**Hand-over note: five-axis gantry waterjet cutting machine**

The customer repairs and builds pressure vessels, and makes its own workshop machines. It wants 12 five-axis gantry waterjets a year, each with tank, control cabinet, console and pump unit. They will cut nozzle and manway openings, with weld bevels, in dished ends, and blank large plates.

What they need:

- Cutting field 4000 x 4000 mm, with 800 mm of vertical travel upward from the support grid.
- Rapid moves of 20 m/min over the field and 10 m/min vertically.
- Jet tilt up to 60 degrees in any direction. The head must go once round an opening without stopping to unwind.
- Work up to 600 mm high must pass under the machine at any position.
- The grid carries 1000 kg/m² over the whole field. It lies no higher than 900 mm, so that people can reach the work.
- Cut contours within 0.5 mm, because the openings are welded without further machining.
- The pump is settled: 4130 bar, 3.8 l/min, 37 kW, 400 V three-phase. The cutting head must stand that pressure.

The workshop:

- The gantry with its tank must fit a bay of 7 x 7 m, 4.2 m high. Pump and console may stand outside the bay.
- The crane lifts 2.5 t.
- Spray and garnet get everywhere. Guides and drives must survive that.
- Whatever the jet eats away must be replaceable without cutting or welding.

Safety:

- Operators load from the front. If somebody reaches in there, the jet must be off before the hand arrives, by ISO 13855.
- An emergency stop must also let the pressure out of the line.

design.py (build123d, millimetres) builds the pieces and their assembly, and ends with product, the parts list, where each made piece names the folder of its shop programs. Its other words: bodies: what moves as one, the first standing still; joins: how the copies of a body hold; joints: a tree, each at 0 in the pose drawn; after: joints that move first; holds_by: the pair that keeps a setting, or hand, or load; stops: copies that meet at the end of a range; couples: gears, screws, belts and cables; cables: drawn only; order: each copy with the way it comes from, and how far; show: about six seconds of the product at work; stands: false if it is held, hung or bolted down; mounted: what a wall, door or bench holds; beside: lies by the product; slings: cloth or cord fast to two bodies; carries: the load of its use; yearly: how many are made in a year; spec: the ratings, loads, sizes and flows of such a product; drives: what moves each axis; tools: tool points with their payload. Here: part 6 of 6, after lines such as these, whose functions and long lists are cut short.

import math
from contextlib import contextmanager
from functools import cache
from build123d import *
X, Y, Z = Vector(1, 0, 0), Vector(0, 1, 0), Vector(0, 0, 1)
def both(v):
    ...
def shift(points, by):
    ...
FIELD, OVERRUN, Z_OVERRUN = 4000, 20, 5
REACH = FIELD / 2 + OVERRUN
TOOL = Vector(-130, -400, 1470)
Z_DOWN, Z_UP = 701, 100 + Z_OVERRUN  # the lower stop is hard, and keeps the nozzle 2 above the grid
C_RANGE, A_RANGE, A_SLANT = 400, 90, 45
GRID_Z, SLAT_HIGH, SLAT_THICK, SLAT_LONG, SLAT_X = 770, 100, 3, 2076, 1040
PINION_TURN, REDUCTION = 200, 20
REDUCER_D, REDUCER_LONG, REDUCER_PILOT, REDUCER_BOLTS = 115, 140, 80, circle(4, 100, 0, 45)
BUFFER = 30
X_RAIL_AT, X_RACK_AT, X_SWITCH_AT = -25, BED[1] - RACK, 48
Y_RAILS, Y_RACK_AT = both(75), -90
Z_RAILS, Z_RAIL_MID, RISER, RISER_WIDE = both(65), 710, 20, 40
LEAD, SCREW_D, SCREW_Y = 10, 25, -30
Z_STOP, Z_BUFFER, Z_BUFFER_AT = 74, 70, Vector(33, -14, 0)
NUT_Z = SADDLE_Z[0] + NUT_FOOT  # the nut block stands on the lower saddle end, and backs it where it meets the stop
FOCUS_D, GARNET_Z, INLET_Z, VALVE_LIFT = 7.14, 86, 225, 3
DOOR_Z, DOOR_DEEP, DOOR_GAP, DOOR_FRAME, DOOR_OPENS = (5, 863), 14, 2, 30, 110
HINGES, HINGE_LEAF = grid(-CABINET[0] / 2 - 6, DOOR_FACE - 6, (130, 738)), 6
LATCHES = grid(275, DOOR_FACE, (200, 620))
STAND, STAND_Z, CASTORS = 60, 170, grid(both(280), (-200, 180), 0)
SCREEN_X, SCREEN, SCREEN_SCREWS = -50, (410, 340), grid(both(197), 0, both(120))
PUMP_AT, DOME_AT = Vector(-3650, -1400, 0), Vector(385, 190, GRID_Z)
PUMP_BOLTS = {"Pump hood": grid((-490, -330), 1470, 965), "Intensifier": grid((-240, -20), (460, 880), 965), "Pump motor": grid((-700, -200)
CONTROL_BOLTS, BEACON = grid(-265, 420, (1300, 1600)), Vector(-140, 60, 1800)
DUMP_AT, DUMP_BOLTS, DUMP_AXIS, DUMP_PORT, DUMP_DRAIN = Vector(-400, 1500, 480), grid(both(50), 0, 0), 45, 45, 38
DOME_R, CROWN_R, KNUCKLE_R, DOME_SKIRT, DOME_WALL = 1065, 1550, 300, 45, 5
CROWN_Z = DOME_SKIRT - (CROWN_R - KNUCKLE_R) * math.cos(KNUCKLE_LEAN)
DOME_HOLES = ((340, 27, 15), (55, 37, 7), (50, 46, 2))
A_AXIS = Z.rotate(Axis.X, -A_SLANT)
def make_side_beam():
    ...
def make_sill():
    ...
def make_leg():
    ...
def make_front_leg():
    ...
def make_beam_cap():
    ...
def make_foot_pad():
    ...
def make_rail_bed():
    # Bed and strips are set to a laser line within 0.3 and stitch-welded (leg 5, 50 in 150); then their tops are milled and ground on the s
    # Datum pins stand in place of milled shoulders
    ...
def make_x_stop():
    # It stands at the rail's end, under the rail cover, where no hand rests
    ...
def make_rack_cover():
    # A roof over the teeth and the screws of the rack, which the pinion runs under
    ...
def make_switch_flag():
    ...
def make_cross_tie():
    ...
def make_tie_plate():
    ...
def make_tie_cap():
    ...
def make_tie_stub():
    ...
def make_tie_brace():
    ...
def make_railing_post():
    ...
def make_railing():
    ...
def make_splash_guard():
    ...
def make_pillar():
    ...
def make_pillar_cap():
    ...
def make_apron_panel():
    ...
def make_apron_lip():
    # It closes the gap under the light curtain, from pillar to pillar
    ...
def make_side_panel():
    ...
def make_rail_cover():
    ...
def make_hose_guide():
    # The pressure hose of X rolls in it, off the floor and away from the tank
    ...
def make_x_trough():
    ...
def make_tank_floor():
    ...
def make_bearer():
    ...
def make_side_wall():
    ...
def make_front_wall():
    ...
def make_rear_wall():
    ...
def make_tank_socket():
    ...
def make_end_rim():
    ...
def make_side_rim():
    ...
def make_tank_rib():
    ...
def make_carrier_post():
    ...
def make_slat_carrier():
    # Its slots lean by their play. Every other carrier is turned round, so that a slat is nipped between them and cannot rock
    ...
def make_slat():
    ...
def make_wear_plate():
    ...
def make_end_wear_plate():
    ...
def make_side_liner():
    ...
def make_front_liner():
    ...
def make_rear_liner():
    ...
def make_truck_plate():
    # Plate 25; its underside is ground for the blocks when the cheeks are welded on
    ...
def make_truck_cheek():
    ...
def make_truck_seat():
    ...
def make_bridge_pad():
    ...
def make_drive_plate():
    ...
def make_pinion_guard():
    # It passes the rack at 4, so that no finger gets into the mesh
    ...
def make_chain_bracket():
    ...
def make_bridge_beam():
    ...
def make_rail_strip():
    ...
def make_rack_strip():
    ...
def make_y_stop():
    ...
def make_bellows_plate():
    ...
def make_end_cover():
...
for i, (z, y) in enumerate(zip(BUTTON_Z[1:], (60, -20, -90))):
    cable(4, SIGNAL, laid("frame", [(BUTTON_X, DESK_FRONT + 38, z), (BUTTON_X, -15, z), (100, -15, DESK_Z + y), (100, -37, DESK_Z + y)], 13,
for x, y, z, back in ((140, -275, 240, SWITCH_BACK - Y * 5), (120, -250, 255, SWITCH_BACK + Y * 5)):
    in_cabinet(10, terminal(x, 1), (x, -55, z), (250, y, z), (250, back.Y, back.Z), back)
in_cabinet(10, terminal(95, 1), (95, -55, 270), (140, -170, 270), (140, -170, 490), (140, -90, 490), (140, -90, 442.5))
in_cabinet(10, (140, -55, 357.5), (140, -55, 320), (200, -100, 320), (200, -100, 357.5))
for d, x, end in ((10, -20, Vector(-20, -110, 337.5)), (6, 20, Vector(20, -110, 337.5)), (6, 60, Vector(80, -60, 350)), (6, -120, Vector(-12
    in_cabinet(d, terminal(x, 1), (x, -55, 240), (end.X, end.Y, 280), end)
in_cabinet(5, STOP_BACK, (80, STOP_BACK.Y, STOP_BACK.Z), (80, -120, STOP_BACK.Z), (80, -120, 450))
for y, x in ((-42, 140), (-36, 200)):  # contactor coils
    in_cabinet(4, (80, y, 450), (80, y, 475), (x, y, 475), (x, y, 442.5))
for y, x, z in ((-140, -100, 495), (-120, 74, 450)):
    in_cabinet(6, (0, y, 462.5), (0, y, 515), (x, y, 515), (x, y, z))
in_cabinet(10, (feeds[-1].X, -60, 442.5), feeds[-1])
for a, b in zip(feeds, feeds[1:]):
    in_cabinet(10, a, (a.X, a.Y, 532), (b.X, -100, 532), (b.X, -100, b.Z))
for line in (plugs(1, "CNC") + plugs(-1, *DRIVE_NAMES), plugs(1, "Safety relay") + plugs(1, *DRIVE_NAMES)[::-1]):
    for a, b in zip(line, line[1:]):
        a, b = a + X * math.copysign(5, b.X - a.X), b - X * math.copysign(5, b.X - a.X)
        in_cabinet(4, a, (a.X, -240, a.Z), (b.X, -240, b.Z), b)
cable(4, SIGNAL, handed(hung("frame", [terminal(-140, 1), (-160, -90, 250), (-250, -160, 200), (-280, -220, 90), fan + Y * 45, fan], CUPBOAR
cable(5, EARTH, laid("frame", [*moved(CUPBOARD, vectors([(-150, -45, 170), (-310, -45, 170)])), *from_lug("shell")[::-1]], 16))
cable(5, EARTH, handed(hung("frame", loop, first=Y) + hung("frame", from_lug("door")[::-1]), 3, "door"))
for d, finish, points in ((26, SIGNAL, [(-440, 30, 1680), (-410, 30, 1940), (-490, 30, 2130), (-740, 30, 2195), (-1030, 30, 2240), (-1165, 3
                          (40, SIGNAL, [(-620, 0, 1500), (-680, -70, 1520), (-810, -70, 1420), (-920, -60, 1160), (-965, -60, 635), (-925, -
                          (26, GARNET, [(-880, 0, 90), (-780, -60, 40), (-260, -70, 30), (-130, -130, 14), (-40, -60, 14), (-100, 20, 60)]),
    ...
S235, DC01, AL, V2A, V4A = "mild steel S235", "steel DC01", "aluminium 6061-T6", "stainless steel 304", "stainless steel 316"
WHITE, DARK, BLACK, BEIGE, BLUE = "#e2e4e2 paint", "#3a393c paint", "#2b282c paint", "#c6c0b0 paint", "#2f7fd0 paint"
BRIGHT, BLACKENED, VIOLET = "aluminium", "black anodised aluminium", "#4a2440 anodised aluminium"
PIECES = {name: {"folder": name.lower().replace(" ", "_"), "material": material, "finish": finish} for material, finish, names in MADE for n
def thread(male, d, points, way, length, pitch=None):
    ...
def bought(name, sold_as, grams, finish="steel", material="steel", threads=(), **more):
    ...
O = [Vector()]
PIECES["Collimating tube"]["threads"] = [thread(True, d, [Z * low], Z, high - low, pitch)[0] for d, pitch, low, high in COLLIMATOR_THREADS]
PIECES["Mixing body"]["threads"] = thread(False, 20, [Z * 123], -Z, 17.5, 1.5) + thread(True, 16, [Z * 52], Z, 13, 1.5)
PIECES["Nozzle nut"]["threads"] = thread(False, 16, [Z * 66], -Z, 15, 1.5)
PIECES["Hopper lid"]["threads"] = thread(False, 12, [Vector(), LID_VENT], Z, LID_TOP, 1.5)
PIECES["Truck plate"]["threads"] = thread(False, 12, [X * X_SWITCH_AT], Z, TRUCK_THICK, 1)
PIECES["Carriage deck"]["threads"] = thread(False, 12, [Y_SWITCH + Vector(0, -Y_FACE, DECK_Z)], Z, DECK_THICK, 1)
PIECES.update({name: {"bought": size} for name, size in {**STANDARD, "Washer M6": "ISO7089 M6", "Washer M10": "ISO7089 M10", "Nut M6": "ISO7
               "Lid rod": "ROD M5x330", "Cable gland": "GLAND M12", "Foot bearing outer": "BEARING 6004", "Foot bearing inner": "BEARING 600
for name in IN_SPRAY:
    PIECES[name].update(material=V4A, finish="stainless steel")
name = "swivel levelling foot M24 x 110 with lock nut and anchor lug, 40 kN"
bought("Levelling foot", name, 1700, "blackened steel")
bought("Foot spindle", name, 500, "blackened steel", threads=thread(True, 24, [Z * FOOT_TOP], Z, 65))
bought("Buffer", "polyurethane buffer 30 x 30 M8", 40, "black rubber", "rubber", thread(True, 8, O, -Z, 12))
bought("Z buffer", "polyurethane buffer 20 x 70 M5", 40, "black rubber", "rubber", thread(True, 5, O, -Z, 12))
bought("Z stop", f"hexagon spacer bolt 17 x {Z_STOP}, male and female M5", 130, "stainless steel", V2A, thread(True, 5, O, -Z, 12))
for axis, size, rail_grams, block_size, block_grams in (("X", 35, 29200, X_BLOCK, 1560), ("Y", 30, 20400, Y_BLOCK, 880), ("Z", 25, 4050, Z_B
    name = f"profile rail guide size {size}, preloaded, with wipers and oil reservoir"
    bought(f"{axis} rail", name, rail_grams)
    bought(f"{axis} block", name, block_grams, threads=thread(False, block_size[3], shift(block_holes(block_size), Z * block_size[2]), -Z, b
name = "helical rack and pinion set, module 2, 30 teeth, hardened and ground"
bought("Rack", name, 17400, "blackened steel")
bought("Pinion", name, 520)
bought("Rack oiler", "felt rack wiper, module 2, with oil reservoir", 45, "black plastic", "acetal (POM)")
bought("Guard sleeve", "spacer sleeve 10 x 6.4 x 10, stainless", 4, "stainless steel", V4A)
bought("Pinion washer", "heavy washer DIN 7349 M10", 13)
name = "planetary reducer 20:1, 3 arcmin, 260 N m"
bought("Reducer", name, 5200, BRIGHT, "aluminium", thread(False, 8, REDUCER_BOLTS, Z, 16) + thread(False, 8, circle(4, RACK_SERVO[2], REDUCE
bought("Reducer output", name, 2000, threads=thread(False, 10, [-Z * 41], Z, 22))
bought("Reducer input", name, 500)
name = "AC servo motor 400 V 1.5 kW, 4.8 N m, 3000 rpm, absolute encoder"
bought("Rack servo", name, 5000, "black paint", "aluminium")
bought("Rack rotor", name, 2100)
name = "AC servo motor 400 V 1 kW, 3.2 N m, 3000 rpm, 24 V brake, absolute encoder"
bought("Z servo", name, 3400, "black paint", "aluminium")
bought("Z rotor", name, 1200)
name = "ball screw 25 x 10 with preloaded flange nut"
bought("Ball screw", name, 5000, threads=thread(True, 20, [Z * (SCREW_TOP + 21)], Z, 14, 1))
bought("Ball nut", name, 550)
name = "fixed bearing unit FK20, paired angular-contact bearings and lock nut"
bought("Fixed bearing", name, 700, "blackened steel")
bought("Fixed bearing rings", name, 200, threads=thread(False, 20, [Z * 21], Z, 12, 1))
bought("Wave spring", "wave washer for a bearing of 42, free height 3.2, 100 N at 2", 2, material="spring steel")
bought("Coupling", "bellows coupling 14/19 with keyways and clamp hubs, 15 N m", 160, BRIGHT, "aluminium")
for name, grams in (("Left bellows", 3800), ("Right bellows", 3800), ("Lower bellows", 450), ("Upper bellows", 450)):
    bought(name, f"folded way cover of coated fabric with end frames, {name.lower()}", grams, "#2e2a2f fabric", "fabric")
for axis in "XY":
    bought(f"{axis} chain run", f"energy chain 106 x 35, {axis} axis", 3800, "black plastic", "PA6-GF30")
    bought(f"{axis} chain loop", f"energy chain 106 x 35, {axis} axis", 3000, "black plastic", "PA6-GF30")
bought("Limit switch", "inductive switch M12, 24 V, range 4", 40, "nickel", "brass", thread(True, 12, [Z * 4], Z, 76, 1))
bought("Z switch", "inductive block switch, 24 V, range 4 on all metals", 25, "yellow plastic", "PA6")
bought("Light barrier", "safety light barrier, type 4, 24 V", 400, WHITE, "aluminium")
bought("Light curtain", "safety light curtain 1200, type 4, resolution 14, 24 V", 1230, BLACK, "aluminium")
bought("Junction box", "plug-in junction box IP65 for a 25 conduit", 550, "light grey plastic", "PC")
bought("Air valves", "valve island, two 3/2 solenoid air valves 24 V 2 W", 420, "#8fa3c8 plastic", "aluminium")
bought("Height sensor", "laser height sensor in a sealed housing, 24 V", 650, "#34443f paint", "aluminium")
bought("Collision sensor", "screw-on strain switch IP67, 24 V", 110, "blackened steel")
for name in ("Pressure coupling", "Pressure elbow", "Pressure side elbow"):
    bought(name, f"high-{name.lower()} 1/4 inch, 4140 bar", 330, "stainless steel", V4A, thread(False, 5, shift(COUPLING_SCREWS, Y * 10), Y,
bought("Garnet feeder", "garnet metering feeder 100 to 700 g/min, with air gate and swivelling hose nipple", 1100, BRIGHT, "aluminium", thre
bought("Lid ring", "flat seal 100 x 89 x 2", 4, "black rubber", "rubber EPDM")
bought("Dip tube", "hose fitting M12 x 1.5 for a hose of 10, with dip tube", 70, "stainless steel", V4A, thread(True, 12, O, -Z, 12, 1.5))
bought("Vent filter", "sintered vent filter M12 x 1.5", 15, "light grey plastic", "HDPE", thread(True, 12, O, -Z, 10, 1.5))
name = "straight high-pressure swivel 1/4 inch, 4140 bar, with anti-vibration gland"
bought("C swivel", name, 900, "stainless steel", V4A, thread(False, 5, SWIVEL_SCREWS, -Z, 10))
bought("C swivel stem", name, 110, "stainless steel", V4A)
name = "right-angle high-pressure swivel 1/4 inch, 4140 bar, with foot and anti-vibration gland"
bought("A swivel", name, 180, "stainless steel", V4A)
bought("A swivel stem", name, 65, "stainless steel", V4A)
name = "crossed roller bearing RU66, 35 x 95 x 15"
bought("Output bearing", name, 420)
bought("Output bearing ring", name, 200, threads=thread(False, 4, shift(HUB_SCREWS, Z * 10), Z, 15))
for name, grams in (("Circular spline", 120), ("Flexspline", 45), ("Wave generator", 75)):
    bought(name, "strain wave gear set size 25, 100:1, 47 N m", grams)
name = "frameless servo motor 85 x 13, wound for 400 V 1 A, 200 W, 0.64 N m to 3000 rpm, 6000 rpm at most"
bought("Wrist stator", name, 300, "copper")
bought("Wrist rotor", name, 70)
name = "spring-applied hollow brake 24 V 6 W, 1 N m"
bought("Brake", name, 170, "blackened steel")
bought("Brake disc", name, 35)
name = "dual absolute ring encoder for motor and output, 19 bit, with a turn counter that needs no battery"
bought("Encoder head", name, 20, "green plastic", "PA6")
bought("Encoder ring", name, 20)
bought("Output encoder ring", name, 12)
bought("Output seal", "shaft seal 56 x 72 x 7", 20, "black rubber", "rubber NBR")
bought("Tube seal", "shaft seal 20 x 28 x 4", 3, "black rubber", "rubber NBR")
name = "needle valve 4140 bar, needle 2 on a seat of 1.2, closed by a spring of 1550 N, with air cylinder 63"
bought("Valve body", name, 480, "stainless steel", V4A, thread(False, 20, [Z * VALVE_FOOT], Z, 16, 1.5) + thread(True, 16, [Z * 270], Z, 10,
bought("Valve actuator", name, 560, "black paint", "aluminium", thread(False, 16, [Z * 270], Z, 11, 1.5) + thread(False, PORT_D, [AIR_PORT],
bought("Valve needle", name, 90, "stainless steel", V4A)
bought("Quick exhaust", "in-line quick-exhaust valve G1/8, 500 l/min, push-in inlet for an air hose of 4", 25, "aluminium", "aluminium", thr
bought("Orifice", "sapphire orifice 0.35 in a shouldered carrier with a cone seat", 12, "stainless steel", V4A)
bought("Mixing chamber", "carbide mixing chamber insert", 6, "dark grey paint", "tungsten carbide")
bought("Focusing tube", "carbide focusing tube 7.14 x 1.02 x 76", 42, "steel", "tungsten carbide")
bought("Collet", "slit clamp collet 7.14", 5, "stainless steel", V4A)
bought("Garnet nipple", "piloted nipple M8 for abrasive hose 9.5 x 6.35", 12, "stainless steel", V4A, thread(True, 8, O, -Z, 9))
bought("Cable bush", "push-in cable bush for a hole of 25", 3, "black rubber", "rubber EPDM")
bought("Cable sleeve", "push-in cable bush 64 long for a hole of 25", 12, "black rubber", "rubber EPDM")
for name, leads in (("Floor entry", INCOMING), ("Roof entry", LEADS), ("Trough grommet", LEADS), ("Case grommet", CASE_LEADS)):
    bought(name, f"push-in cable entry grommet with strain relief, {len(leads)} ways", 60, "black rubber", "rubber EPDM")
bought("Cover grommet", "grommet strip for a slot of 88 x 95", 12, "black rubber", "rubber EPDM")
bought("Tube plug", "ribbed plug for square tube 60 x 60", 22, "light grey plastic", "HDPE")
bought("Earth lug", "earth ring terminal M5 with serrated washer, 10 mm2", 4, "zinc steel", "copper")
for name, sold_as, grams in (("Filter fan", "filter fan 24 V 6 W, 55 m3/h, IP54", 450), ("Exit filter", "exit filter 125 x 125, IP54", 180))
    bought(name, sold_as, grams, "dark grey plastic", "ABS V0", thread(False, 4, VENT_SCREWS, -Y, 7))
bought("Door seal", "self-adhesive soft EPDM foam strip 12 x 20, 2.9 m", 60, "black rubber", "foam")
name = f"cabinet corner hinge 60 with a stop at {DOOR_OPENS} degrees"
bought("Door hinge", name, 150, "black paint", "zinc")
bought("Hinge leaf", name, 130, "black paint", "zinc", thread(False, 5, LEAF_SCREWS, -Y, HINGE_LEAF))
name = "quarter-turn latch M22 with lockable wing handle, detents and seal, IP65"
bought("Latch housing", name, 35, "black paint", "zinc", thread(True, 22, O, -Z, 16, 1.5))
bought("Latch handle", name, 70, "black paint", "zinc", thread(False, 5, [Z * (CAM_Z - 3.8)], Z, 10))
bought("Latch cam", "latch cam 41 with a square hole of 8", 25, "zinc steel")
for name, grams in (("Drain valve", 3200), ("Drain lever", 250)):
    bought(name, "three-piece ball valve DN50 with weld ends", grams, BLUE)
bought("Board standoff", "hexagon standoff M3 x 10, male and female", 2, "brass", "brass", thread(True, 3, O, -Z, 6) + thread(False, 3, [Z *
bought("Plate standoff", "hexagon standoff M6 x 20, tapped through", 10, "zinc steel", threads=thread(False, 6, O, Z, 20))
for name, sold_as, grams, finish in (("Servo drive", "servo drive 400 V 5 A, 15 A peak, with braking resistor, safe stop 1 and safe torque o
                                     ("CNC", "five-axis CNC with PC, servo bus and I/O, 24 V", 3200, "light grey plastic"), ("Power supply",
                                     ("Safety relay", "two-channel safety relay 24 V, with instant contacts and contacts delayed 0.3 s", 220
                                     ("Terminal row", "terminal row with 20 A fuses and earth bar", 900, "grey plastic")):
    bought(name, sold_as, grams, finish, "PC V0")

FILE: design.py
for name, sold_as, finish in (("Stop button", "emergency stop button 22 mm, two channels", "red plastic"), ("Start button", "push button 22 mm, green, 24 V", "green plastic"),
                              ("Push button", "push button 22 mm, black, 24 V", "black plastic"), ("Main switch", "main switch 400 V 32 A, 22 mm", "red plastic")):
    bought(name, sold_as, 90, finish, "PA6 V0", thread(True, 22, O, -Z, 14, 1.5))
bought("Button nut", "ring nut M22 x 1.5", 4, "black plastic", "PA6", thread(False, 22, O, Z, 6, 1.5))
name = "17 inch touch panel 24 V 40 W"
bought("Screen frame", name, 4200, "#2c2c44 plastic", "aluminium", thread(False, 4, SCREEN_SCREWS, -Y, 6.5))
bought("Screen", name, 600, "#aab4d4 plastic", "glass")
bought("Pendant", "handwheel pendant 24 V with enabling button and hook", 350, "black plastic", "PC")
name = "swivel castor 100 with brake, M10 stem"
bought("Castor", name, 450, "zinc steel", threads=thread(True, 10, [Z * CASTOR_HIGH], Z, 11))
bought("Castor wheel", name, 300, "black rubber", "PA6")
for name, grams, finish in zip(PUMP, (430000, 60000, 35000, 400, 130000, 420000, 25000), ("#cfd0d6 paint", DARK, WHITE, "red plastic", "#4a3c9c paint", "#262c44 paint", "#b49c80 paint")):
    bought(name, "intensifier pump unit 400 V 37 kW, 4130 bar, 3.8 l/min, with two-channel stop input and garnet pot", grams, finish)
PIECES["Pump frame"]["threads"] = thread(False, 10, [b - Z * 15 for bolts in PUMP_BOLTS.values() for b in bolts], -Z, 20) + thread(False, 8, shift(DUMP_BOLTS, DUMP_AT), -Y, 16)
bought("Dump valve", "bleed-down valve 4140 bar, spring-opened, air-closed, with pilot solenoid 24 V 2 W", 2200, "stainless steel", V4A)
bought("Hose bridge", "drive-over hose bridge of aluminium, 1250 x 240 x 45, channel 30", 8900, "aluminium", "aluminium")
PIECES["Pump hood"]["threads"] = thread(False, 10, shift(CONTROL_BOLTS, -X * 15), -X, 20)
PIECES["Pump control"]["threads"] = thread(False, 12, [BEACON], -Z, 20)
PIECES["Pump beacon"]["threads"] = thread(True, 12, [BEACON], -Z, 15)
for name, sold_as, grams in (("Vessel end", "dished vessel end 2130 x 5", 185000), ("Sample plate", "aluminium plate 1000 x 480 x 8", 10400), ("Offcut", "aluminium plate 420 x 480 x 8", 4400), ("Sample disc", "aluminium disc 940 x 8", 15000)):
    bought(name, sold_as, grams, "stainless steel" if name == "Vessel end" else BRIGHT, V2A if name == "Vessel end" else "aluminium", prop=True)


def placed(name, piece):
    return [at * piece for at in AT[name]]


if __name__ == "__main__":
    assembly = Compound(children=[
        *placed("Sill", make_sill()),  # Sill
        *placed("Front leg", make_front_leg()),  # Front leg
        *placed("Leg", make_leg()),  # Leg
        *placed("Side beam", make_side_beam()),  # Side beam
        *placed("Beam cap", make_beam_cap()),  # Beam cap
        *placed("Rail bed", make_rail_bed()),  # Rail bed
        *placed("X stop", make_x_stop()),  # X stop
        *placed("Switch flag", make_switch_flag()),  # Switch flag
        *placed("Foot pad", make_foot_pad()),  # Foot pad
        *placed("Levelling foot", make_foot()),  # Levelling foot
        *placed("Foot spindle", make_foot_spindle()),  # Foot spindle
        *placed("Pipe arm", make_pipe_arm()),  # Pipe arm
        *placed("Pressure coupling", make_pressure_coupling()),  # Pressure coupling
        *placed("Earth lug", make_earth_lug()),  # Earth lug
        *placed("Cross tie", make_cross_tie()),  # Cross tie
        *placed("Tie brace", make_tie_brace()),  # Tie brace
        *placed("Tie plate", make_tie_plate()),  # Tie plate
        *placed("Tie cap", make_tie_cap()),  # Tie cap
        *placed("Tie stub", make_tie_stub()),  # Tie stub
        *placed("Railing post", make_railing_post()),  # Railing post
        *placed("Railing", make_railing()),  # Railing
        *placed("Tube plug", make_tube_plug()),  # Tube plug
        *placed("Splash guard", make_splash_guard()),  # Splash guard
        *placed("Side panel", make_side_panel()),  # Side panel
        *placed("Hose guide", make_hose_guide()),  # Hose guide
        *placed("Bearer", make_bearer()),  # Bearer
        *placed("Tank floor", make_tank_floor()),  # Tank floor
        *placed("Side wall", make_side_wall()),  # Side wall
        *placed("Front wall", make_front_wall()),  # Front wall
        *placed("Rear wall", make_rear_wall()),  # Rear wall
        *placed("Tank rib", make_tank_rib()),  # Tank rib
        *placed("End rim", make_end_rim()),  # End rim
        *placed("Side rim", make_side_rim()),  # Side rim
        *placed("Tank socket", make_tank_socket()),  # Tank socket
        *placed("Drain valve", make_drain_valve()),  # Drain valve
        *placed("Drain lever", make_drain_lever()),  # Drain lever
        *placed("Carrier post", make_carrier_post()),  # Carrier post
        *placed("Slat carrier", make_slat_carrier()),  # Slat carrier
        *placed("Nut M5", make_nut(5, 8, 4.7)),  # Nut M5
        *placed("Wear plate", make_wear_plate()),  # Wear plate
        *placed("End wear plate", make_end_wear_plate()),  # End wear plate
        *placed("Side liner", make_side_liner()),  # Side liner
        *placed("Front liner", make_front_liner()),  # Front liner
        *placed("Rear liner", make_rear_liner()),  # Rear liner
        *placed("Slat", make_slat()),  # Slat
        *placed("Apron panel", make_apron_panel()),  # Apron panel
        *placed("Apron lip", make_apron_lip()),  # Apron lip
        *placed("Pillar", make_pillar()),  # Pillar
        *placed("Pillar cap", make_pillar_cap()),  # Pillar cap
        *placed("Light curtain", make_light_curtain()),  # Light curtain
        *placed("Light barrier", make_light_barrier()),  # Light barrier
        *placed("X rail", make_x_rail()),  # X rail
        *placed("X block", make_x_block()),  # X block
        *placed("Rack", make_rack()),  # Rack
        *placed("Rack cover", make_rack_cover()),  # Rack cover
        *placed("Buffer", make_buffer(30, BUFFER, 8)),  # Buffer
        *placed("Truck plate", make_truck_plate()),  # Truck plate
        *placed("Truck cheek", make_truck_cheek()),  # Truck cheek
        *placed("Truck seat", make_truck_seat()),  # Truck seat
        *placed("Limit switch", make_limit_switch()),  # Limit switch
        *placed("Switch nut", make_nut(12, 18, 6)),  # Switch nut
        *placed("Reducer", make_reducer()),  # Reducer
        *placed("Reducer output", make_reducer_output()),  # Reducer output
        *placed("Reducer input", make_reducer_input()),  # Reducer input
        *placed("Drive plate", make_drive_plate()),  # Drive plate
        *placed("Pinion", make_pinion()),  # Pinion
        *placed("Pinion washer", make_washer(25, 10.5, 4)),  # Pinion washer
        *placed("Pinion guard", make_pinion_guard()),  # Pinion guard
        *placed("Rack oiler", make_rack_oiler()),  # Rack oiler
        *placed("Guard sleeve", make_washer(10, 6.4, 10)),  # Guard sleeve
        *placed("Washer M6", make_washer(12, 6.4, 1.6)),  # Washer M6
        *placed("Rack servo", make_rack_servo()),  # Rack servo
        *placed("Rack rotor", make_rack_rotor()),  # Rack rotor
        *placed("Washer M10", make_washer(20, 10.5, 2)),  # Washer M10
        *placed("Pressure elbow", make_pressure_elbow()),  # Pressure elbow
        *placed("Pressure side elbow", make_pressure_side_elbow()),  # Pressure side elbow
        *placed("Bridge beam", make_bridge_beam()),  # Bridge beam
        *placed("Rail strip", make_rail_strip()),  # Rail strip
        *placed("Rack strip", make_rack_strip()),  # Rack strip
        *placed("Y stop", make_y_stop()),  # Y stop
        *placed("Bellows plate", make_bellows_plate()),  # Bellows plate
        *placed("Bridge pad", make_bridge_pad()),  # Bridge pad
        *placed("Dowel 10x36", make_dowel(10, 36)),  # Dowel 10x36
        *placed("Y rail", make_y_rail()),  # Y rail
        *placed("Y block", make_y_block()),  # Y block
        *placed("Y trough", make_y_trough()),  # Y trough
        *placed("Column", make_column()),  # Column
        *placed("Column foot", make_column_foot()),  # Column foot
        *placed("Carriage plate", make_carriage_plate()),  # Carriage plate
        *placed("Carriage deck", make_carriage_deck()),  # Carriage deck
        *placed("Left carriage side", make_left_carriage_side()),  # Left carriage side
        *placed("Carriage side", make_carriage_side()),  # Carriage side
        *placed("Junction box", make_junction_box()),  # Junction box
        *placed("Rail riser", make_rail_riser()),  # Rail riser
        *placed("Z rail", make_z_rail()),  # Z rail
        *placed("Z block", make_z_block()),  # Z block
        *placed("Z switch", make_z_switch()),  # Z switch
        *placed("Wave spring", make_wave_spring()),  # Wave spring
        *placed("Foot bearing outer", make_bearing_ring(42, 27.1, 12)),  # Foot bearing outer
        *placed("Foot bearing inner", make_bearing_ring(27, 20, 12)),  # Foot bearing inner
        *placed("Ball screw", make_ball_screw()),  # Ball screw
        *placed("Ball nut", make_ball_nut()),  # Ball nut
        *placed("Nut block", make_nut_block()),  # Nut block
        *placed("Column head", make_column_head()),  # Column head
        *placed("Fixed bearing", make_fixed_bearing()),  # Fixed bearing
        *placed("Fixed bearing rings", make_fixed_bearing_rings()),  # Fixed bearing rings
        *placed("Coupling", make_coupling()),  # Coupling
        *placed("Lantern", make_lantern()),  # Lantern
        *placed("Z servo", make_z_servo()),  # Z servo
        *placed("Z rotor", make_z_rotor()),  # Z rotor
        *placed("Z buffer", make_buffer(20, Z_BUFFER, 5)),  # Z buffer
        *placed("Z stop", make_z_stop()),  # Z stop
        *placed("Saddle", make_saddle()),  # Saddle
        *placed("Saddle end", make_saddle_end()),  # Saddle end
        *placed("Lower bellows", make_lower_bellows()),  # Lower bellows
        *placed("Upper bellows", make_upper_bellows()),  # Upper bellows
        *placed("Left bellows", make_left_bellows()),  # Left bellows
        *placed("Right bellows", make_right_bellows()),  # Right bellows
        *placed("Slide plate", make_slide_plate()),  # Slide plate
        *placed("Head cheek", make_head_cheek()),  # Head cheek
        *placed("Dowel 6x20", make_dowel(6, 20)),  # Dowel 6x20
        *placed("Dowel 6x16", make_dowel(6, 16)),  # Dowel 6x16
        *placed("Dowel 6x36", make_dowel(6, 36)),  # Dowel 6x36
        *placed("Head mount", make_head_mount()),  # Head mount
        *placed("Collision sensor", make_collision_sensor()),  # Collision sensor
        *placed("Output hub", make_output_hub()),  # Output hub
        *placed("Cable tube", make_cable_tube()),  # Cable tube
        *placed("Front cap", make_front_cap()),  # Front cap
        *placed("Output seal", make_lip_seal(72, 56, 7)),  # Output seal
        *placed("Output bearing", make_output_bearing()),  # Output bearing
        *placed("Output bearing ring", make_output_bearing_ring()),  # Output bearing ring
        *placed("Gear housing", make_gear_housing()),  # Gear housing
        *placed("Flexspline", make_flexspline()),  # Flexspline
        *placed("Circular spline", make_circular_spline()),  # Circular spline
        *placed("Motor housing", make_motor_housing()),  # Motor housing
        *placed("Rotor bearing outer", make_bearing_ring(37, 28.9, 7)),  # Rotor bearing outer

        *placed("Rotor bearing inner", make_bearing_ring(28.8, 25, 7)),  # Rotor bearing inner
        *placed("Wrist stator", make_wrist_stator()),  # Wrist stator
        *placed("Rotor shaft", make_rotor_shaft()),  # Rotor shaft
        *placed("Wrist rotor", make_wrist_rotor()),  # Wrist rotor
        *placed("Wave generator", make_wave_generator()),  # Wave generator
        *placed("End shield", make_end_shield()),  # End shield
        *placed("Brake", make_brake()),  # Brake
        *placed("Brake disc", make_brake_disc()),  # Brake disc
        *placed("Encoder head", make_encoder_head()),  # Encoder head
        *placed("Encoder ring", make_encoder_ring()),  # Encoder ring
        *placed("Output encoder ring", make_output_encoder_ring()),  # Output encoder ring
        *placed("Module cover", make_module_cover()),  # Module cover
        *placed("Tube seal", make_lip_seal(28, 20, 4)),  # Tube seal
        *placed("Cable gland", make_gland()),  # Cable gland
        *placed("Dowel 3x16", make_dowel(3, 16)),  # Dowel 3x16
        *placed("Hose sleeve", make_hose_sleeve()),  # Hose sleeve
        *placed("Fork ring", make_fork_ring()),  # Fork ring
        *placed("A swivel", make_a_swivel()),  # A swivel
        *placed("A swivel stem", make_a_swivel_stem()),  # A swivel stem
        *placed("Fork cheek", make_fork_cheek()),  # Fork cheek
        *placed("Yoke", make_yoke()),  # Yoke
        *placed("Nozzle arm", make_nozzle_arm()),  # Nozzle arm
        *placed("Collimating tube", make_collimating_tube()),  # Collimating tube
        *placed("Tube nut", make_nut(20, 30, 10)),  # Tube nut
        *placed("Valve body", make_valve_body()),  # Valve body
        *placed("Valve actuator", make_valve_actuator()),  # Valve actuator
        *placed("Valve needle", make_valve_needle()),  # Valve needle
        *placed("Quick exhaust", make_quick_exhaust()),  # Quick exhaust
        *placed("Mixing body", make_mixing_body()),  # Mixing body
        *placed("Mixing chamber", make_mixing_chamber()),  # Mixing chamber
        *placed("Orifice", make_orifice()),  # Orifice
        *placed("Garnet nipple", make_garnet_nipple()),  # Garnet nipple
        *placed("Focusing tube", make_focusing_tube()),  # Focusing tube
        *placed("Collet", make_collet()),  # Collet
        *placed("Nozzle nut", make_nozzle_nut()),  # Nozzle nut
        *placed("Fork shield", make_fork_shield()),  # Fork shield
        *placed("Fork web", make_fork_web()),  # Fork web
        *placed("Board standoff", make_standoff(3, 5.5, 10, 6)),  # Board standoff
        *placed("IO board", make_io_board()),  # IO board
        *placed("Case post", make_case_post()),  # Case post
        *placed("Board case", make_board_case()),  # Board case
        *placed("Case back", make_case_back()),  # Case back
        *placed("Case lid", make_case_lid()),  # Case lid
        *placed("Case seal", make_case_seal()),  # Case seal
        *placed("Case grommet", make_case_grommet()),  # Case grommet
        *placed("Air valves", make_air_valves()),  # Air valves
        *placed("Height sensor", make_height_sensor()),  # Height sensor
        *placed("Shelf", make_shelf()),  # Shelf
        *placed("C swivel", make_c_swivel()),  # C swivel
        *placed("C swivel stem", make_c_swivel_stem()),  # C swivel stem
        *placed("Garnet feeder", make_garnet_feeder()),  # Garnet feeder
        *placed("Funnel", make_funnel()),  # Funnel
        *placed("Hopper", make_hopper()),  # Hopper
        *placed("Lid rod", make_stud(5, 330)),  # Lid rod
        *placed("Hopper lid", make_hopper_lid()),  # Hopper lid
        *placed("Lid ring", make_washer(100, 89.2, 2)),  # Lid ring
        *placed("Dip tube", make_dip_tube()),  # Dip tube
        *placed("Vent filter", make_vent_filter()),  # Vent filter
        *placed("Lid nut", make_lid_nut()),  # Lid nut
        *placed("Cabinet shell", make_cabinet_shell()),  # Cabinet shell
        *placed("Clinch nut", make_clinch_nut()),  # Clinch nut
        *placed("Cabinet floor", make_cabinet_floor()),  # Cabinet floor
        *placed("Cabinet roof", make_cabinet_roof()),  # Cabinet roof
        *placed("Cabinet rail", make_cabinet_rail()),  # Cabinet rail
        *placed("Floor entry", make_floor_entry()),  # Floor entry
        *placed("Roof entry", make_roof_entry()),  # Roof entry
        *placed("Plate standoff", make_standoff(6, 10, 20, 0)),  # Plate standoff
        *placed("Gear plate", make_gear_plate()),  # Gear plate
        *placed("Servo drive", switchgear("Servo drive")),  # Servo drive
        *placed("Wrist drive", switchgear("Wrist drive")),  # Wrist drive
        *placed("CNC", switchgear("CNC")),  # CNC
        *placed("Power supply", switchgear("Power supply")),  # Power supply
        *placed("Safety relay", switchgear("Safety relay")),  # Safety relay
        *placed("Contactor", switchgear("Contactor")),  # Contactor
        *placed("Terminal row", switchgear("Terminal row")),  # Terminal row
        *placed("Main switch", make_main_switch()),  # Main switch
        *placed("Button nut", make_nut(22, 26, 6)),  # Button nut
        *placed("Stop button", make_stop_button()),  # Stop button
        *placed("Cabinet door", make_cabinet_door()),  # Cabinet door
        *placed("Filter fan", make_filter_fan()),  # Filter fan
        *placed("Exit filter", make_exit_filter()),  # Exit filter
        *placed("Door seal", make_door_seal()),  # Door seal
        *placed("Door hinge", make_door_hinge()),  # Door hinge
        *placed("Hinge leaf", make_hinge_leaf()),  # Hinge leaf
        *placed("Latch housing", make_latch_housing()),  # Latch housing
        *placed("Latch handle", make_latch_handle()),  # Latch handle
        *placed("Latch cam", make_latch_cam()),  # Latch cam
        *placed("X trough", make_x_trough()),  # X trough
        *placed("Trough grommet", make_trough_grommet()),  # Trough grommet
        *placed("Chain bracket", make_chain_bracket()),  # Chain bracket
        *placed("X chain run", make_x_chain_run()),  # X chain run
        *placed("X chain loop", make_x_chain_loop()),  # X chain loop
        *placed("Nut M6", make_nut(6, 10, 7)),  # Nut M6
        *placed("Y chain run", make_y_chain_run()),  # Y chain run
        *placed("Y chain loop", make_y_chain_loop()),  # Y chain loop
        *placed("Rail cover", make_rail_cover()),  # Rail cover
        *placed("Cable cover", make_cable_cover()),  # Cable cover
        *placed("Cover cheek", make_cover_cheek()),  # Cover cheek
        *placed("Cover grommet", make_cover_grommet()),  # Cover grommet
        *placed("End cover", make_end_cover()),  # End cover
        *placed("Hood", make_hood()),  # Hood
        *placed("Hood back", make_hood_back()),  # Hood back
        *placed("Hood rib", make_hood_rib()),  # Hood rib
        *placed("Stand bar", make_stand_bar()),  # Stand bar
        *placed("Stand runner", make_stand_runner()),  # Stand runner
        *placed("Stand post", make_stand_post()),  # Stand post
        *placed("Castor pad", make_castor_pad()),  # Castor pad
        *placed("Desk back", make_desk_back()),  # Desk back
        *placed("Keyboard shelf", make_keyboard_shelf()),  # Keyboard shelf
        *placed("Shelf gusset", make_shelf_gusset()),  # Shelf gusset
        *placed("Desk stay", make_desk_stay()),  # Desk stay
        *placed("Cable sleeve", make_cable_bush(STAND + 4)),  # Cable sleeve
        *placed("Cable bush", make_cable_bush(5)),  # Cable bush
        *placed("Castor", make_castor()),  # Castor
        *placed("Castor wheel", make_castor_wheel()),  # Castor wheel
        *placed("Desk front", make_desk_front()),  # Desk front
        *placed("Screen frame", make_screen_frame()),  # Screen frame
        *placed("Screen", make_screen()),  # Screen
        *placed("Start button", make_push_button()),  # Start button
        *placed("Push button", make_push_button()),  # Push button
        *placed("Desk wing", make_desk_wing()),  # Desk wing
        *placed("Pendant", make_pendant()),  # Pendant
        *placed("Pump frame", make_pump_frame()),  # Pump frame
        *placed("Pump hood", make_pump_hood()),  # Pump hood
        *placed("Pump control", make_pump_control()),  # Pump control
        *placed("Pump beacon", make_pump_beacon()),  # Pump beacon
        *placed("Intensifier", make_intensifier()),  # Intensifier
        *placed("Pump motor", make_pump_motor()),  # Pump motor
        *placed("Pump filters", make_pump_filters()),  # Pump filters
        *placed("Dump valve", make_dump_valve()),  # Dump valve
        *placed("Hose bridge", make_hose_bridge()),  # Hose bridge
        *placed("Vessel end", make_vessel_end()),  # Vessel end
        *placed("Sample plate", make_sample_plate(1000, 480)),  # Sample plate
        *placed("Offcut", make_sample_plate(420, 480)),  # Offcut
        *placed("Sample disc", make_sample_disc()),  # Sample disc
        *placed("Button screw M3x8", make_button_screw(3, 8)),  # Button screw M3x8
        *placed("Button screw M4x10", make_button_screw(4, 10)),  # Button screw M4x10
        *placed("Button screw M5x8", make_button_screw(5, 8)),  # Button screw M5x8
        *placed("Button screw M5x10", make_button_screw(5, 10)),  # Button screw M5x10
        *placed("Button screw M5x12", make_button_screw(5, 12)),  # Button screw M5x12
        *placed("Button screw M6x10", make_button_screw(6, 10)),  # Button screw M6x10
        *placed("Button screw M6x12", make_button_screw(6, 12)),  # Button screw M6x12
        *placed("Button screw M6x16", make_button_screw(6, 16)),  # Button screw M6x16
        *placed("Cap screw M3x6", make_cap_screw(3, 6)),  # Cap screw M3x6
        *placed("Cap screw M3x12", make_cap_screw(3, 12)),  # Cap screw M3x12
        *placed("Cap screw M3x25", make_cap_screw(3, 25)),  # Cap screw M3x25
        *placed("Cap screw M3x50", make_cap_screw(3, 50)),  # Cap screw M3x50
        *placed("Cap screw M4x8", make_cap_screw(4, 8)),  # Cap screw M4x8
        *placed("Cap screw M4x10", make_cap_screw(4, 10)),  # Cap screw M4x10
        *placed("Cap screw M4x20", make_cap_screw(4, 20)),  # Cap screw M4x20
        *placed("Cap screw M4x25", make_cap_screw(4, 25)),  # Cap screw M4x25
        *placed("Cap screw M4x40", make_cap_screw(4, 40)),  # Cap screw M4x40
        *placed("Cap screw M5x16", make_cap_screw(5, 16)),  # Cap screw M5x16
        *placed("Cap screw M5x20", make_cap_screw(5, 20)),  # Cap screw M5x20
        *placed("Cap screw M5x22", make_cap_screw(5, 22)),  # Cap screw M5x22
        *placed("Cap screw M5x30", make_cap_screw(5, 30)),  # Cap screw M5x30
        *placed("Cap screw M5x35", make_cap_screw(5, 35)),  # Cap screw M5x35
        *placed("Cap screw M5x50", make_cap_screw(5, 50)),  # Cap screw M5x50
        *placed("Cap screw M6x16", make_cap_screw(6, 16)),  # Cap screw M6x16
        *placed("Cap screw M6x20", make_cap_screw(6, 20)),  # Cap screw M6x20
        *placed("Cap screw M6x22", make_cap_screw(6, 22)),  # Cap screw M6x22
        *placed("Cap screw M6x25", make_cap_screw(6, 25)),  # Cap screw M6x25
        *placed("Cap screw M6x35", make_cap_screw(6, 35)),  # Cap screw M6x35
        *placed("Cap screw M6x45", make_cap_screw(6, 45)),  # Cap screw M6x45
        *placed("Cap screw M8x16", make_cap_screw(8, 16)),  # Cap screw M8x16
        *placed("Cap screw M8x20", make_cap_screw(8, 20)),  # Cap screw M8x20
        *placed("Cap screw M8x25", make_cap_screw(8, 25)),  # Cap screw M8x25
        *placed("Cap screw M8x30", make_cap_screw(8, 30)),  # Cap screw M8x30
        *placed("Cap screw M8x35", make_cap_screw(8, 35)),  # Cap screw M8x35
        *placed("Cap screw M8x40", make_cap_screw(8, 40)),  # Cap screw M8x40
        *placed("Cap screw M8x140", make_cap_screw(8, 140)),  # Cap screw M8x140
        *placed("Cap screw M10x16", make_cap_screw(10, 16)),  # Cap screw M10x16
        *placed("Cap screw M10x20", make_cap_screw(10, 20)),  # Cap screw M10x20
        *placed("Cap screw M10x30", make_cap_screw(10, 30)),  # Cap screw M10x30
        *placed("Cap screw M10x35", make_cap_screw(10, 35)),  # Cap screw M10x35
        *placed("Cap screw M10x40", make_cap_screw(10, 40)),  # Cap screw M10x40
        *placed("Cap screw M10x80", make_cap_screw(10, 80)),  # Cap screw M10x80
        *placed("Cap screw M12x20", make_cap_screw(12, 20)),  # Cap screw M12x20
        *placed("Cap screw M12x40", make_cap_screw(12, 40)),  # Cap screw M12x40
    ])


def joint(name, kind, on, moves, at, axis=Z, span=None):
    return {"name": name, "type": kind, "on": on, "moves": moves, "at": listed(at.position), "axis": listed(turn(at, axis)), **({"range": span} if span else {})}


def geared(follows, drive, ratio, *between):
    return {"follows": follows, "drive": drive, "ratio": ratio, "between": list(between), "unit": True}


def manhole(angle):
    d, tilt, swing = DOME_HOLES[0]
    jet = Z.rotate(Axis.X, math.degrees(math.asin(d / 2 / CROWN_R))).rotate(Axis.Z, angle).rotate(Axis.X, tilt).rotate(Axis.Z, swing)
    x, y, z = DOME_AT + Z * CROWN_Z + jet * (CROWN_R + 4) - TOOL
    a = math.degrees(math.acos(1 - (1 - jet.Z) / math.sin(math.radians(A_SLANT)) ** 2))
    leaning = Z.rotate(Axis(Vector(), A_AXIS), a)
    c = math.degrees(math.atan2(jet.Y, jet.X) - math.atan2(leaning.Y, leaning.X))
    return dict(zip("XYZCA", (round(v, 1) for v in (y, x, z, c, a))))


X_RANGE, Y_RANGE = ([s * REACH - v for s in both(1)] for v in (TOOL.Y, TOOL.X))
ROLL = 360 / PINION_TURN
RACK_DRIVES = (("X1", 1, "X", "bridge", -ROLL), ("X2", 2, "X", "bridge", ROLL), ("Y", 3, "Y", "carriage", -ROLL))
product = {
    "name": "Five-axis gantry waterjet",
    "yearly": 12,
    "pieces": PIECES,

    "bodies": BODIES,
    "joins": JOINS,
    "joints": [
        joint("X", "slide", "frame", "bridge", LEFT_TRUCK * Pos(X_RAIL_AT, 0, -30), -Y, X_RANGE),
        joint("Y", "slide", "bridge", "carriage", CARRIAGE * Pos(0, 30, Y_RAILS[1]), X, Y_RANGE),
        joint("Z", "slide", "carriage", "slide", UPRIGHT * Pos(Z_RAILS[0], -RISER - 12, NUT_Z), Z, [-Z_DOWN, Z_UP]),
        joint("C", "hinge", "slide", "fork", C_AT * Pos(0, 0, 17.5), Z, [-C_RANGE, C_RANGE]),
        joint("A", "hinge", "fork", "nozzle", A_AT * Pos(0, 0, 17.5), Z, [-A_RANGE, A_RANGE]),
        joint("water valve", "slide", "nozzle", "needle", WRIST * Pos(0, 0, 260), Z, [0, VALVE_LIFT]),
        *[joint(f"{n} {part}", "hinge", body, f"{n} {part}", DRIVES[n] * Pos(0, 0, z)) for n, _, _, body, _ in RACK_DRIVES for part, z in (("pinion", 5), ("rotor", REDUCER_LONG + 10))],
        joint("Z screw", "hinge", "carriage", "Z screw", TOP),
        joint("C rotor", "hinge", "slide", "C rotor", C_AT * Pos(0, 0, 62)),
        joint("A rotor", "hinge", "fork", "A rotor", A_AT * Pos(0, 0, 62)),
        {**joint("door", "hinge", "frame", "door", CUPBOARD * Pos(HINGES[0]), -Z, [0, DOOR_OPENS]), "after": dict.fromkeys(LATCH_NAMES, 90), "holds_by": "hand"},
        *[{**joint(name, "hinge", "door", name, CUPBOARD * Pos(at + Y * 6), -Y, [0, 90]), "holds_by": [f"Latch housing-{i + 1}", f"Latch handle-{i + 1}"]} for i, (name, at) in enumerate(zip(LATCH_NAMES, LATCHES))],
    ],
    "couples": [
        *[geared(f"{n} pinion", axis, ratio, f"Pinion-{i}", f"Rack-{i}") for n, i, axis, _, ratio in RACK_DRIVES],
        *[geared(f"{n} rotor", f"{n} pinion", REDUCTION, f"Reducer input-{i}", f"Reducer output-{i}") for n, i, *_ in RACK_DRIVES],
        geared("Z screw", "Z", -360 / LEAD, "Ball screw-1", "Ball nut-1"),
        geared("C rotor", "C", -100, "Wave generator-1", "Flexspline-1"),
        geared("A rotor", "A", -100, "Wave generator-2", "Flexspline-2"),
    ],
    "stops": [
        {"joint": "X", "at": X_RANGE[0], "between": ["Truck plate-2", "Buffer-3"]}, {"joint": "X", "at": X_RANGE[1], "between": ["Truck plate-2", "Buffer-4"]},
        {"joint": "Y", "at": Y_RANGE[0], "between": ["Left carriage side-1", "Buffer-5"]}, {"joint": "Y", "at": Y_RANGE[1], "between": ["Carriage side-1", "Buffer-6"]},
        {"joint": "Z", "at": -Z_DOWN, "between": ["Saddle end-1", "Z stop-1"]}, {"joint": "Z", "at": Z_UP, "between": ["Saddle end-2", "Z buffer-1"]},
    ],
    # Within 200 of the rim and 20 of the grid the controller keeps the fork turned toward the tank. It lets the jet lean toward a wall only so far
    # that 600 of water lie before the liner, as they do before the plates on the floor: 8 degrees at the side of the field, and all 60 from 435 inside it.
    # The jet: 4130 bar through 0.35 gives 3.7 l/min and 25 kW, and pushes back with 55 N.
    # Racks: 4.8 N m x 20 x 0.95 / 31.8 mm for each motor; X has two, Rack servo-1 and Rack servo-2. Screw: 3.2 N m x 2 pi x 0.9 / 10 mm. Wrist: 0.64 N m x 100 x 0.7.
    # Valve: 6 bar on the piston gives 1870 N. The water lifts the open needle with 1300 N, so the spring shuts it, and presses it on its seat with 720 N; the air lifts the whole spring
    "drives": [
        {"joint": "X", "by": ["Rack servo-1", "Rack rotor-1"], "rated": 5700, "peak": 16000, "speed": 333, "brake": False},
        {"joint": "Y", "by": ["Rack servo-3", "Rack rotor-3"], "rated": 2850, "peak": 8000, "speed": 333, "brake": False},
        {"joint": "Z", "by": ["Z servo-1", "Z rotor-1"], "rated": 1800, "peak": 5400, "speed": 167, "brake": True},
        {"joint": "C", "by": ["Wrist stator-1", "Wrist rotor-1"], "rated": 44, "peak": 110, "speed": 330, "brake": True},
        {"joint": "A", "by": ["Wrist stator-2", "Wrist rotor-2"], "rated": 44, "peak": 110, "speed": 180, "brake": True},
        {"joint": "water valve", "by": ["Valve actuator-1", "Valve needle-1"], "rated": 1800, "peak": 1800, "speed": 60},
    ],
    "tools": [{"on": "Focusing tube-1", "at": listed(TOOL), "payload_kg": 3}],
    "slings": [["Left bellows-1", "bridge", "carriage"], ["Right bellows-1", "bridge", "carriage"], ["Lower bellows-1", "carriage", "slide"], ["Upper bellows-1", "carriage", "slide"]],
    # Rails: 400 V 3 x 20 A from the mains, through main switch and fuses; behind the two contactors it feeds the four servo drives (5 A each, 15 A peak)
    # and the two wrist drives (1 A each, 3 A peak), 10 A from the mains at full power. The pump unit has its own 400 V 80 A.
    # The power supply gives 24 V 10 A to CNC, safety relay, the drives' logic, fan, screen, brakes, IO board and dump valve.
    # Cabinet, door, frame and tank each have an earth wire to the bar of the terminal row; bridge and carriage are earthed by the cores of their motor cables.
    # X1, X2, Y and Z servos, with their encoders and the Z brake: servo drives 1 to 4, one hybrid cable of 12 each, through the X chain; Y and Z on through the Y chain.
    # C and A motors, encoders and brakes: wrist drives 1 and 2, hybrid cables of 9 (0.5 mm2) through both chains, then leads of 6.5 (0.25 mm2) through the conduit
    # to the glands of the modules; they lose 4 V of the 400 at peak. The output rings and turn counters give C and A at power-on, with no reference run.
    # X limit switches: CNC inputs, cables of 4. Y switch, the two Z switches in series, collision sensor and height sensor: the IO board's four inputs, by the junction boxes.
    # Air valves for water and garnet: the two MOSFET outputs of the IO board, which hangs on the CNC's 24 V and RS-485 by the bus cable of 6.
    # Stop buttons of console, cabinet and pump, light barrier and curtain: two channels of the safety relay. At once it takes the 24 V from the air valves, which shuts the jet;
    # by the pump cable of 10 it drops the pump's motor contactors and the dump valve, which lets the whole line down; and the drives brake into their resistors.
    # After 0.3 s it drops both contactors, safe torque off and the brakes. Limit switches and collision sensor brake the drives in the same way.
    # Screen, pendant and push buttons: CNC, by the console cable of 10.
    "cables": CABLES,
    "order": ORDER,
    "show": [
        {"move": manhole(0), "seconds": 0.9},
        {"move": {"water valve": VALVE_LIFT}, "seconds": 0.1},
        *[{"move": manhole(angle), "seconds": 0.15, "steady": True} for angle in range(30, 361, 30)],
        {"move": {"water valve": 0, "Z": Z_UP - Z_OVERRUN}, "seconds": 0.4},
        {"move": {"X": -830, "Y": -1150, "C": 320, "A": 0}, "seconds": 1.2},
        {"move": {"Z": GRID_Z + 12 - TOOL.Z, "A": 50}, "seconds": 0.7},
        {"move": {"Y": -500, "water valve": VALVE_LIFT}, "seconds": 0.7, "steady": True},
        {"move": {"Z": 0, "A": 0, "water valve": 0}, "seconds": 0.5},
    ],
    # Gantry and tank stand on feet that are anchored to the floor, with the anchors undrawn; pump unit and console stand free beside them
    "stands": False,
    "mounted": [f"Levelling foot-{i + 1}" for i in range(len(AT["Levelling foot"]))],
    "beside": ["Pump frame-1", "Hose bridge-1", *[f"Castor wheel-{i + 1}" for i in range(len(CASTORS))]],
    "carries": [{"on": [f"Slat-{i + 1}" for i in range(len(AT["Slat"]))], "newtons": 9.81 * 1000 * (FIELD / 1000) ** 2}],
    "spec": {
        "grams": 8800000,
        "volts": 400,
        "loads": [{"in": "Collimating tube-1", "bar": 4130}],
        "flows": [{"of": "water", "bar": 4130, "in": listed(TOOL + Vector(30, 0, INLET_Z)), "out": listed(TOOL + Z * 5), "open": {"water valve": VALVE_LIFT}, "shut": {"water valve": 0}, "bore": 0.35}],
    },
}
